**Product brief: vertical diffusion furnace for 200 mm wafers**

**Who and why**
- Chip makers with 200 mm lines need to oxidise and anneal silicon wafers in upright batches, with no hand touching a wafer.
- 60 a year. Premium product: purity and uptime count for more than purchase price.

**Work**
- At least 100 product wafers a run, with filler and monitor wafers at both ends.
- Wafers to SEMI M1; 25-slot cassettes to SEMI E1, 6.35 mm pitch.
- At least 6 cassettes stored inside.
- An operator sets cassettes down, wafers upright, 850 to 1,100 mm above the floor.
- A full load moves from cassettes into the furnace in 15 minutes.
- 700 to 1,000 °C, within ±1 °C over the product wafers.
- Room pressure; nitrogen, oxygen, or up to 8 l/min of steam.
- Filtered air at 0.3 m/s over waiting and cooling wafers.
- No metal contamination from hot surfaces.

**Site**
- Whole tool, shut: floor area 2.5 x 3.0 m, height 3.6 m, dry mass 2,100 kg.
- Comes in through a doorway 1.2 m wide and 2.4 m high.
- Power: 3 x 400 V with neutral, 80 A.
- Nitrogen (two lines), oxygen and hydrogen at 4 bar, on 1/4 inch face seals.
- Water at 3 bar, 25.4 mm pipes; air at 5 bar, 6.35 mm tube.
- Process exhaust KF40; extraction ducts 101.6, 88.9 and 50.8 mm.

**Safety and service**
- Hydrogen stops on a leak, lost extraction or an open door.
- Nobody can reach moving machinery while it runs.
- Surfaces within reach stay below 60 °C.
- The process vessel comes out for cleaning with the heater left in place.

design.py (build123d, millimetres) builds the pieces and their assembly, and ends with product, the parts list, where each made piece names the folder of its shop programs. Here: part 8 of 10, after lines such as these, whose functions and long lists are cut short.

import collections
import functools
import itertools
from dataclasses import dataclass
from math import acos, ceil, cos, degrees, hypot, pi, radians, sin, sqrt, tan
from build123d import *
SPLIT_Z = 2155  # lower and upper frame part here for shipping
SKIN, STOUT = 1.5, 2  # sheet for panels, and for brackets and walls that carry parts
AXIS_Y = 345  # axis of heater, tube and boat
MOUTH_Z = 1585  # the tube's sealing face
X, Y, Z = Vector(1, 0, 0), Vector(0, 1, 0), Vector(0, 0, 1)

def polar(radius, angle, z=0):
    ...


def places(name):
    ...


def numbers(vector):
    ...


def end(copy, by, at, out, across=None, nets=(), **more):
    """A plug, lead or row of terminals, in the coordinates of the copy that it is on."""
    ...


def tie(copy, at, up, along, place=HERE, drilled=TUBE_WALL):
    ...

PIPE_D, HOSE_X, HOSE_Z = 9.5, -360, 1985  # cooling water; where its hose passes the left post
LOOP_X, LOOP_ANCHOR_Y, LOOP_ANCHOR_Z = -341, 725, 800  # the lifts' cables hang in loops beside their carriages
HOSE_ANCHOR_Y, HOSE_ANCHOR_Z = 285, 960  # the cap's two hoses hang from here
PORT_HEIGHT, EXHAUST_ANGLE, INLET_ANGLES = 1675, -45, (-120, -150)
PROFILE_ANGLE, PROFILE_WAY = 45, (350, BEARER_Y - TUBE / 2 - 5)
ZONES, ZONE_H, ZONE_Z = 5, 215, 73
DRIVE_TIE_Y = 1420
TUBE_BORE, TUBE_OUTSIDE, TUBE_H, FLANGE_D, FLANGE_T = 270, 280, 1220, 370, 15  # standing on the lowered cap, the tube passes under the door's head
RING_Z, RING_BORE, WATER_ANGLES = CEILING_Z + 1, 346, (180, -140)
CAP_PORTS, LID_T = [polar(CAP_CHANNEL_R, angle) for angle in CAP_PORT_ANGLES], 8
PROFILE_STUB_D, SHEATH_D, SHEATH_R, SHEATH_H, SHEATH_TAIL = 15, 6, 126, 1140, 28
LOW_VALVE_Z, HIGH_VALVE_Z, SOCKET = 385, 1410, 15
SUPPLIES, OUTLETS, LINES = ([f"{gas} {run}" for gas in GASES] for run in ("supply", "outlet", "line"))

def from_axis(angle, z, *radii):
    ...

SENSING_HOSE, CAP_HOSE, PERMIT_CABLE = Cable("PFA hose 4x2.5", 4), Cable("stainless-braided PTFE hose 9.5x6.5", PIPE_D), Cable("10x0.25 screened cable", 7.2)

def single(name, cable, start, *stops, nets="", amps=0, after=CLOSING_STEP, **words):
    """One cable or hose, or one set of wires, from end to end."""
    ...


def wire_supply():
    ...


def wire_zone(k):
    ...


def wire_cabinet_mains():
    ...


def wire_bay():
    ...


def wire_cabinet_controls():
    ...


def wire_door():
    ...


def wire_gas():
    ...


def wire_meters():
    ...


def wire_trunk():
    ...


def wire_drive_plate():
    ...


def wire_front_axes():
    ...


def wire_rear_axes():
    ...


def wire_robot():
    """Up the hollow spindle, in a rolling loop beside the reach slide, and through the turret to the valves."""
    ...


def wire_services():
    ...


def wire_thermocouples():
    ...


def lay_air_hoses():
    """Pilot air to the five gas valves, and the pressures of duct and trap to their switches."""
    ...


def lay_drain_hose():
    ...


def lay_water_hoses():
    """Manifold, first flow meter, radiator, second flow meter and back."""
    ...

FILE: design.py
def lay_cap_hoses():
    """From the burner's jacket through the cap to the flange ring, in two loops that roll up with the boat."""
    ends = (
        ([(-300, AXIS_Y, 1400), (-300, AXIS_Y, RING_Z + 12)], end("Ring fitting-1", "fitting", (0, 0, 24), Z)),
        ([(HOSE_X, AXIS_Y, 1400)], end("Return union-2", "fitting", (0, 0, -SOCKET), -Z)),
    )
    faces = (HOSE_ANCHOR_Y, Y), (HOSE_ANCHOR_Y - STOUT, -Y)
    for k, ((x, y, _), (face, up), (corners, finish)) in enumerate(zip(CAP_PORTS, faces, ends), 1):
        single(
            f"Cap hose {k}", CAP_HOSE, end(f"Ring fitting-{k + 2}", "fitting", (0, 0, 24), Z), (x, AXIS_Y + y, 145), (LOOP_X, face + 5 * up.Y, 145),
            tie("Loop anchor-2", (LOOP_X, face, HOSE_ANCHOR_Z), up, Z), *corners, finish, after="@cap",
        )


wire_supply()
for zone in range(ZONES):
    wire_zone(zone)
for lay in (
    wire_cabinet_mains, wire_bay, wire_cabinet_controls, wire_door, wire_gas, wire_meters, wire_trunk, wire_drive_plate, wire_front_axes, wire_rear_axes,
    wire_robot, wire_services, wire_thermocouples, lay_air_hoses, lay_drain_hose, lay_water_hoses, lay_cap_hoses,
):
    lay()

# ---- From the parts list to the product ----

# The way by which each sub-assembly leaves its place.
GROUP_PATHS = {
    "boat lift": [Z * 100],
    "robot lift": [Z * 60, Y * 200],
    "loader lift": [Z * 100],
    "rack slide": [X * 100],
    "robot": [X * 100, Z * 40],
    "beam cover": [Z * 100],
    "deck": [Z * 100],
    "heater": [Z * 100],
    "upper frame": [Z * 100],
    "tube": [Z * -1350, Y * -600],
    "ring": [Z * -60],
    "shutter": [Y * 100],
    "cap": [X * 100, Z * 60],
    "pedestal": [Z * 20],
    "boat": [Z * 20],
    "manifold": [Y * -100],
    "port": [Y * 100],
    "cabinet frame": [Z * 100],
    "breaker drawer": [Y * 100],
    "control drawer": [Y * 100],
    "mains panel": [Y * 200],
    "bay": [Y * 100],
    "power box": [Y * -100],
    "vent duct": [Z * 100],
    "right gas door": [Y * -30],
    "control door": [Y * 60],
    "window leaf": [Y * -40],
    "scavenger duct": [Vector(polar(200, EXHAUST_ANGLE))],
    "exhaust box": [Y * -100],
    "gas box": [Z * 100],
    "burner": [Z * -10, X * -200],
    "steam pipe": [Vector(polar(1, INLET_ANGLES[1], -1)) * 4, Z * -25, Vector(polar(300, INLET_ANGLES[1]))],
    "intake": [X * 80],
    "bridge": [Z * 50],
    "needle valve": [Z * 80, Y * -300],
    **dict.fromkeys(SUPPLIES[:3], [Z * 2400]),
    **dict.fromkeys(OUTLETS[:3], [Z * 600]),
    **dict.fromkeys(LINES, [Z * 700]),
    "purge supply": [Z * 20, Y * -60],
    "purge outlet": [X * 14, Y * -126, X * 200, Z * 1700],
}

# Further moves for screws that have no straight way in, by the piece that they follow; a number goes on along the screw's axis.
SCREW_PATHS = {
    "Boat column": [X * 100],
    "Lift column": [Z * -40],
    "Clean air case": [X * -200],
    "Blower": [Y * 100],
    "Left liner": [Y * 40],
    "Right liner": [X * -200],
    "Middle liner": [Y * 40],
    "Arm bracket": [X * 100],
    "Robot arm": [Z * 100],
    "Blade clamp": [Z * 40],
    "Boat arm": [Z * 100],
    "Upper heater wall": [Z * 40],
    "Radiator": [Z * 40],
    "Drive plate": [Z * -100, Y * 400],
    "Transformer": [Z * 600],
    "Control tray": [Z * 300],
    "Relay block": [X * 80, Y * 40],
    "Stop box": [Y * 40],
    "Door catch": [40],
    "Exhaust floor": [X * 30, Y * -60, Z * 200],
    "Gas box": [X * 20],
    "Burner case": [Z * 40],
}


# Pieces that don't come in by straight moves alone: the sheath's tip goes into its pocket first, and its tail then swings into the stub;
# the drive plate leans through its door.
STEP_WORDS = {
    "Drive plate": {"turn": {"at": [0, DRIVE_TIE_Y - 75, SPLIT_Z - 20], "axis": [-1, 0, 0], "angle": 25}},
    "Profile thermocouple": {
        "turn": {"at": numbers(from_axis(PROFILE_ANGLE, MOUTH_Z + TUBE_H - 6, SHEATH_R)[0]), "axis": numbers(polar(1, PROFILE_ANGLE + 90)), "angle": 4},
    },
    "Steam lagging": {"in_place": "wound"},
}


def copies(name):
    return [f"{name}-{k + 1}" for k in range(len(places(name)))]
